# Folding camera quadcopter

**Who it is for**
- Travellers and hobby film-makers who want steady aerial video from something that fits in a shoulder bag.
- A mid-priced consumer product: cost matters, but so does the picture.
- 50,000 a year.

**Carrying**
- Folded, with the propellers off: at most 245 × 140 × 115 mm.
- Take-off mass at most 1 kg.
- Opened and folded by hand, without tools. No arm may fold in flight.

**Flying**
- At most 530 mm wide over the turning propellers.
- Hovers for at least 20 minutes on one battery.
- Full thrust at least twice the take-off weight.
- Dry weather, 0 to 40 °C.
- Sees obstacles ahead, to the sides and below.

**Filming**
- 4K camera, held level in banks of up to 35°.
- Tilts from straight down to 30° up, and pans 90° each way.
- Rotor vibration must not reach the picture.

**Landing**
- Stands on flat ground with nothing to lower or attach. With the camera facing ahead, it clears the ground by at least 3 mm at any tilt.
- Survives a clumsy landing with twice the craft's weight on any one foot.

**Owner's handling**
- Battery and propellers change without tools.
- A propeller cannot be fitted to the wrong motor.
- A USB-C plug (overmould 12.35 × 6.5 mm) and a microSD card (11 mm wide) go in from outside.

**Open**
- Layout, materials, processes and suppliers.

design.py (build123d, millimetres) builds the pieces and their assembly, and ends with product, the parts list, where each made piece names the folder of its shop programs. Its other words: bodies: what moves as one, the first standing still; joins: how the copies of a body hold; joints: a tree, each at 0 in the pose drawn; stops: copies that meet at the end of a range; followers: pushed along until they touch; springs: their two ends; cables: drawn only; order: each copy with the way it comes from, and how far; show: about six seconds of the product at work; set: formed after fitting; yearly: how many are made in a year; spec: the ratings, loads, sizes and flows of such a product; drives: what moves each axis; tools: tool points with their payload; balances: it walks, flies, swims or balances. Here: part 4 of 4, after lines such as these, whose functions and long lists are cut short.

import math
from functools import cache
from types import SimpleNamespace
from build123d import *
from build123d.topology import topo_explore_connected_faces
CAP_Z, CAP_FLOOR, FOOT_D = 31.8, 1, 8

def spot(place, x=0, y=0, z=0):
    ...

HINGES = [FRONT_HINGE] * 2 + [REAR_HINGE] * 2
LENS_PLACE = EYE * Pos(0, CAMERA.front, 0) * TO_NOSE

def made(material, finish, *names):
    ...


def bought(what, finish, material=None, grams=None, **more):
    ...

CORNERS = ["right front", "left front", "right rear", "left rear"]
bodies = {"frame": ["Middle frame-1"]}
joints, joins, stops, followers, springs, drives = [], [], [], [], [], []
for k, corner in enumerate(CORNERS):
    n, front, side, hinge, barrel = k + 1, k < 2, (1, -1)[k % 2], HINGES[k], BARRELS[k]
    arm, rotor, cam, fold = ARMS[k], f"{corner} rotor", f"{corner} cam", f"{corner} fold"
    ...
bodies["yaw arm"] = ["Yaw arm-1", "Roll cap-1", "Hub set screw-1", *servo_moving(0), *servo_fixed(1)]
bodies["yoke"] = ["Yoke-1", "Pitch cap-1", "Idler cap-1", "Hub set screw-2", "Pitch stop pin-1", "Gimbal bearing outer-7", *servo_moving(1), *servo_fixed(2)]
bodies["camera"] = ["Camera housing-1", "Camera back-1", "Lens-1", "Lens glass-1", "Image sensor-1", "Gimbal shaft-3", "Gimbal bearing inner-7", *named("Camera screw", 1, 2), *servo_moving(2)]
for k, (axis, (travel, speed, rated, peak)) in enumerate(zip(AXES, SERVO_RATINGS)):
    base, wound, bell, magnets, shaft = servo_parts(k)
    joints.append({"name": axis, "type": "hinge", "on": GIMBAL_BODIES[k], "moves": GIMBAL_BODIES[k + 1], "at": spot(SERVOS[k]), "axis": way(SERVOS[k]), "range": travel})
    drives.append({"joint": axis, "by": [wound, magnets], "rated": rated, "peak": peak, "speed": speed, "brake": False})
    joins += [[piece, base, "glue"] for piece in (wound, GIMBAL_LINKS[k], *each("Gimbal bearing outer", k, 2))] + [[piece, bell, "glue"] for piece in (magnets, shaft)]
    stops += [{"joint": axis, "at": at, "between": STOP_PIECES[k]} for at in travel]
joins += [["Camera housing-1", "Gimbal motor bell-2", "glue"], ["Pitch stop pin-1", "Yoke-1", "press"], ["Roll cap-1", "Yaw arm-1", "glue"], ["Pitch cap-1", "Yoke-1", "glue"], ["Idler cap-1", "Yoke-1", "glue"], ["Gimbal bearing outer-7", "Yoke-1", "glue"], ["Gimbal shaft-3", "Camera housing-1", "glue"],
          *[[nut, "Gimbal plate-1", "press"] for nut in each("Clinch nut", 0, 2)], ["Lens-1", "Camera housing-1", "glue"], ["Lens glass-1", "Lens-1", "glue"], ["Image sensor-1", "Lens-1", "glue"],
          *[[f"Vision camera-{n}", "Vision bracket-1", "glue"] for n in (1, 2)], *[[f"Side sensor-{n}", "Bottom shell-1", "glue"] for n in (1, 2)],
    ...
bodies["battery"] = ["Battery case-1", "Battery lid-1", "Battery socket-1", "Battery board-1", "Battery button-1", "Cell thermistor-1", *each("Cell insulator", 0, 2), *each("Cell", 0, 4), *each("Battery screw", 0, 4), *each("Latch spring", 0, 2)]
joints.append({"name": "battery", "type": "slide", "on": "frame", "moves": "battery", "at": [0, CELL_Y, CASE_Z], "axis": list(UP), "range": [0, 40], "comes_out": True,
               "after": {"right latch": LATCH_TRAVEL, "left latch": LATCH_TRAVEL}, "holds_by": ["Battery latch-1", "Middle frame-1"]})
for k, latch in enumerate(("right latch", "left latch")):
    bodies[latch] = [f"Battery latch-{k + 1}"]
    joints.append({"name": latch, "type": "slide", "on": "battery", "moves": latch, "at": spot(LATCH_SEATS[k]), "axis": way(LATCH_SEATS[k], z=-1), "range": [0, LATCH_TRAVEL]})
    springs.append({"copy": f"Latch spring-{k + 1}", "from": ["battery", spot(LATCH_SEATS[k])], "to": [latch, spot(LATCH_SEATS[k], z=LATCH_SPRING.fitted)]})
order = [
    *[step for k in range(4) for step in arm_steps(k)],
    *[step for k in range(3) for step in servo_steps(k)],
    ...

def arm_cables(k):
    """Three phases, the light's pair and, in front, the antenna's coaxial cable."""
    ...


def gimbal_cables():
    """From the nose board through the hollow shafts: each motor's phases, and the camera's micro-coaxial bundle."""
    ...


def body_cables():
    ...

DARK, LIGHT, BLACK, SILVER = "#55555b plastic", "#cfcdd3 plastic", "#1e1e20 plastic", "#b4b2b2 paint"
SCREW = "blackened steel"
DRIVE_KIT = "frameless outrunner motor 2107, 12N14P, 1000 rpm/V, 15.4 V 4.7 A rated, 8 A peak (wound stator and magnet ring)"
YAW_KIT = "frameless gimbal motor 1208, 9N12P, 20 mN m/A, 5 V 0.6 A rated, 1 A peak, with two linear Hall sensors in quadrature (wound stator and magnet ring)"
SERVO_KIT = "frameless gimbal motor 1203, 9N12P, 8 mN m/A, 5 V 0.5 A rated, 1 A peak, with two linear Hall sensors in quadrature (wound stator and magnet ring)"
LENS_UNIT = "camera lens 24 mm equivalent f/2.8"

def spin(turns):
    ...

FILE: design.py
def folds(share, *which):
    return {f"{CORNERS[k]} fold": share * HINGES[k].fold for k in which}


product = {
    "name": "Folding camera quadcopter",
    "yearly": 50000,
    "pieces": {
        **made("PC-ABS", LIGHT, "Top cover", "Battery lid"),
        **made("PC-ABS", DARK, "Nose cover", "Bottom shell", "Right leg", "Left leg", "Battery case"),
        **made("PA6-GF30", "#b9b8be plastic", "Middle frame"),
        **made("PA6-GF30", DARK, "Right front arm", "Left front arm", "Right front cover", "Left front cover"),
        **made("PA6-GF30", "#7c7b82 plastic", "Right rear arm", "Left rear arm", "Right rear cover", "Left rear cover", "Right hip", "Left hip"),
        **made("PC", "#e0203a plastic", "Right light lens", "Left light lens"),
        **made("PC", "#8a8a8e plastic", "Pod cap"),
        **made("PA6-GF30", BLACK, "Anticlockwise seat", "Clockwise seat", "Propeller hub", "Marked propeller hub", "Hub plate"),
        **made("PA6-GF30", "#96969a plastic", "Anticlockwise blade", "Clockwise blade"),
        **made("acetal (POM)", DARK, "Battery latch"),
        **made("silicone", "#b9b8be rubber", "Battery button"),
        **made("silicone", "black rubber", "Damper"),
        **made("stainless steel 420", "stainless steel", "Front hinge shaft", "Rear hinge shaft", "Left hinge shaft", "Hinge cam", "Motor shaft"),
        "Blade rivet": {"folder": "blade_rivet", "material": "cold-heading steel C10C", "finish": "nickel steel", "set": True},
        **made("stainless steel 303", "stainless steel", "Gimbal shaft", "Yaw shaft"),
        **made("spring steel", "steel", "Hinge spring", "Propeller spring", "Latch spring"),
        **made("aluminium A380", "aluminium", "Motor base", "Motor bell", "Gimbal motor base", "Gimbal motor bell", "Yaw motor base", "Yaw motor bell", "Heat sink"),
        **made("aluminium A380", SILVER, "Yaw housing", "Yaw arm", "Yoke", "Camera housing", "Camera back"),
        **made("ABS", SILVER, "Pitch cap", "Idler cap", "Roll cap"),
        **made("aluminium 5052-H32", "#18181a anodised", "Gimbal plate", "Vision bracket"),
        **made("FR4", "green plastic", "Speed controller", "Main board", "Nose board", "Battery board", "Light board"),
        "Motor stator": bought(DRIVE_KIT, "copper", "steel", 14), "Motor magnet ring": bought(DRIVE_KIT, "steel", "steel", 7),
        "Yaw stator": bought(YAW_KIT, "copper", "steel", 5), "Yaw magnet ring": bought(YAW_KIT, "steel", "steel", 3.5),
        "Gimbal stator": bought(SERVO_KIT, "copper", "steel", 2), "Gimbal magnet ring": bought(SERVO_KIT, "steel", "steel", 1.4),
        **{f"Motor bearing {ring}": bought("BEARING 684", "steel") for ring in ("outer", "inner")},
        **{f"Gimbal bearing {ring}": bought("ball bearing MR63ZZ 3 x 6 x 2.5", "steel", "steel", grams) for ring, grams in (("outer", 0.2), ("inner", 0.1))},
        "Motor clip": bought("DIN6799 3.2", SCREW), "Hinge clip": bought("DIN6799 5", SCREW), "Hinge washer": bought("shim washer 6 x 11 x 0.5, greased with the cams", "stainless steel", "steel", 0.3),
        "Blade washer": bought("light wave spring washer 2.7 x 5.5, 0.08 strip, 0.8 free height, 12 N/mm", "stainless steel", "stainless steel", 0.02, flexible=True),
        "Rivet washer": bought("plain washer M1.6, 1.7 x 4 x 0.3", "stainless steel", "stainless steel", 0.03), "Rubber foot": bought(f"FOOT {FOOT_D}x3", "grey rubber"),
        **{f"{name} screw": bought("TAPPING 2x5", SCREW) for name in ("Unit", "Battery", "Light")},
        **{f"{name} screw": bought("TAPPING 2x6", SCREW) for name in ("Shell", "Nose", "Nose board", "Bracket", "Controller", "Receiver", "Leg", "Cap", "Hinge", "Catch")},
        **{f"{name} screw": bought("TAPPING 2x8", SCREW) for name in ("Cover", "Root")}, **{f"{name} screw": bought("TAPPING 2x10", SCREW) for name in ("Hip", "Sink")},
        # Screws in metal carry a locking patch.
        "Motor screw": bought("ISO7045 M2x4", SCREW), "Seat screw": bought("ISO7045 M1.6x4", SCREW), "Camera screw": bought("ISO7045 M1.6x4", SCREW), "Housing screw": bought("ISO7045 M2x20", SCREW),
        "Hub set screw": bought("ISO4026 M1.6x3", SCREW), "Pitch stop pin": bought("ISO2338 2x5", "steel"), "Catch washer": bought("large plain washer 2.2 x 9 x 0.5", SCREW, "steel", 0.2),
        "Cell": bought("lithium polymer pouch cell 3.85 V 3850 mAh 15 C, 11 x 54 x 44", "aluminium", "aluminium", 60),
        "Cell insulator": bought("adhesive aramid insulating paper 54 x 44 x 0.25", "#d9cfae plastic", "plastic", 0.5),
        "Battery plug": bought("six-blade battery plug, 20 A a blade, board mount", BLACK, "plastic", 1.5), "Battery socket": bought("six-way battery socket, 20 A a way", BLACK, "plastic", 1.8),
        "Lens": bought(LENS_UNIT, BLACK, "aluminium", 7), "Lens glass": bought(LENS_UNIT, "#0c0e14 plastic", "glass", 0.3),
        "Image sensor": bought("4K image sensor module with inertial sensor, 3.3 V 0.6 W", "green plastic", "plastic", 2.5),
        "Vision camera": bought("obstacle vision camera module on a 10-way MIPI ribbon, 3.3 V 0.15 W", "#17151c plastic", "plastic", 1),
        "Side sensor": bought("sideways vision sensor module with dome, on a 10-way MIPI ribbon, 3.3 V 0.1 W", "chrome", "plastic", 0.6),
        "Downward sensors": bought("downward stereo camera and range sensor module on a 10-way MIPI ribbon, 3.3 V 0.4 W", BLACK, "plastic", 4),
        "Satellite receiver": bought("GNSS receiver with patch antenna and compass, 3.3 V 0.15 W", "#c9bfae plastic", "plastic", 11),
        "Inertial unit": bought("inertial measurement module 3.3 V 0.05 W", "aluminium", "aluminium", 4), "Inertial pad": bought("adhesive damping foam pad 14 x 12 x 3", "black rubber", "foam", 0.1),
        "Clinch nut": bought("knurled self-clinching nut S-M2-2", "zinc steel", "steel", 0.4, threads=[{"male": False, "d": 2, "pitch": 0.4, "from": [0, 0, -1.38], "to": [0, 0, 1.5]}]),
        "Lead bush": bought("silicone sleeve 2.45 x 3.15, 3 long", "black rubber", "silicone", 0.01), "Loom sleeve": bought("polyimide tube 3.1 x 3.45, 36 long", "#b8741a plastic", "plastic", 0.1),
        "Cell thermistor": bought("film NTC thermistor 10k on leads", "#b8741a plastic", "plastic", 0.1),
        "Cable grommet": bought("rubber cable grommet, 4.6 bore for a 7 mm hole", "black rubber", "rubber", 0.1),
        "Blower": bought("blower fan 20 x 20 x 6, 5 V 0.4 W", BLACK, "plastic", 3), "Antenna": bought("printed dipole antenna 2.4 and 5.8 GHz", "green plastic", "plastic", 0.4),
        "Video processor": bought("video, vision and radio processor chip with 1 GB LPDDR4 in its package, BGA, 2.5 W", BLACK, "plastic", 0.5), "Thermal pad": bought("soft thermal gap pad 11 x 11 x 0.75", "#7fb2d8 rubber", "silicone", 0.2),
    },
    "bodies": bodies,
    "joins": joins,
    "joints": joints,
    "stops": stops,
    "followers": followers,
    "springs": springs,
    "drives": drives,
    "tools": [{"on": "Camera housing-1", "at": spot(LENS_PLACE), "payload_kg": 0}],
    "balances": True,
    # Rails. 15.4 V, 32 A peak: cells, battery board (40 A fuse, protection, shunt, button; its thermistor is on a cell, its data lines open with the protection), socket, plug, speed controller (300 uF, surge clamp).
    # 5 V, 3 A: converter on the speed controller, to lights, main board and blower (1.2 A).
    # 5 V, 4 A: converter on the nose board, for the gimbal's bridges alone (3 A peak). That board takes 15.4 V from the speed controller by a 2 A fuse and a lead of its own (1.3 A peak).
    # 3.3 V: converters on main board (2 A) and nose board (3 A), to controllers, radio, cameras and sensors.
    # Rotor motors: one 8 A bridge each on the speed controller, timed by their back-EMF, by the three phases in each arm. Lights: a transistor there, by a pair in each arm.
    # Gimbal motors and their two Hall sensors each: three 1.3 A bridges and the controller on the nose board, by the black leads through the hollow shafts.
    # Image sensor and vision cameras: MIPI lanes to the nose board, and by its ribbon to the video processor. Receiver, inertial unit: plugs on the nose board.
    # Side and downward sensors: MIPI lanes by their own ribbons to the main board. Blower, antennas: plugs there.
    # Stop: the battery button opens the pack's transistors; the flight controller's stop line switches off all four bridges.
    "cables": [core for loom in (*map(arm_cables, range(4)), gimbal_cables(), body_cables()) for cores in loom for core in cores],
    "order": order,
    "show": [{"move": {**spin(2), "pitch": -90}, "seconds": 1, "steady": True},
             {"move": {**spin(4), "pitch": 20, "yaw": 60}, "seconds": 1, "steady": True},
             {"move": {**spin(6), "pitch": 0, "yaw": -60, "roll": 25}, "seconds": 1, "steady": True},
             {"move": {**spin(7), "yaw": 0, "roll": 0}, "seconds": 0.8},
             {"move": folds(1, 2, 3), "seconds": 0.9}, {"move": folds(1, 0, 1), "seconds": 0.9},
             {"move": folds(0, 0, 1), "seconds": 0.7}, {"move": folds(0, 2, 3), "seconds": 0.7}],
    "spec": {"grams": 900, "size": [480, None, 100], "volts": 15.4},
}
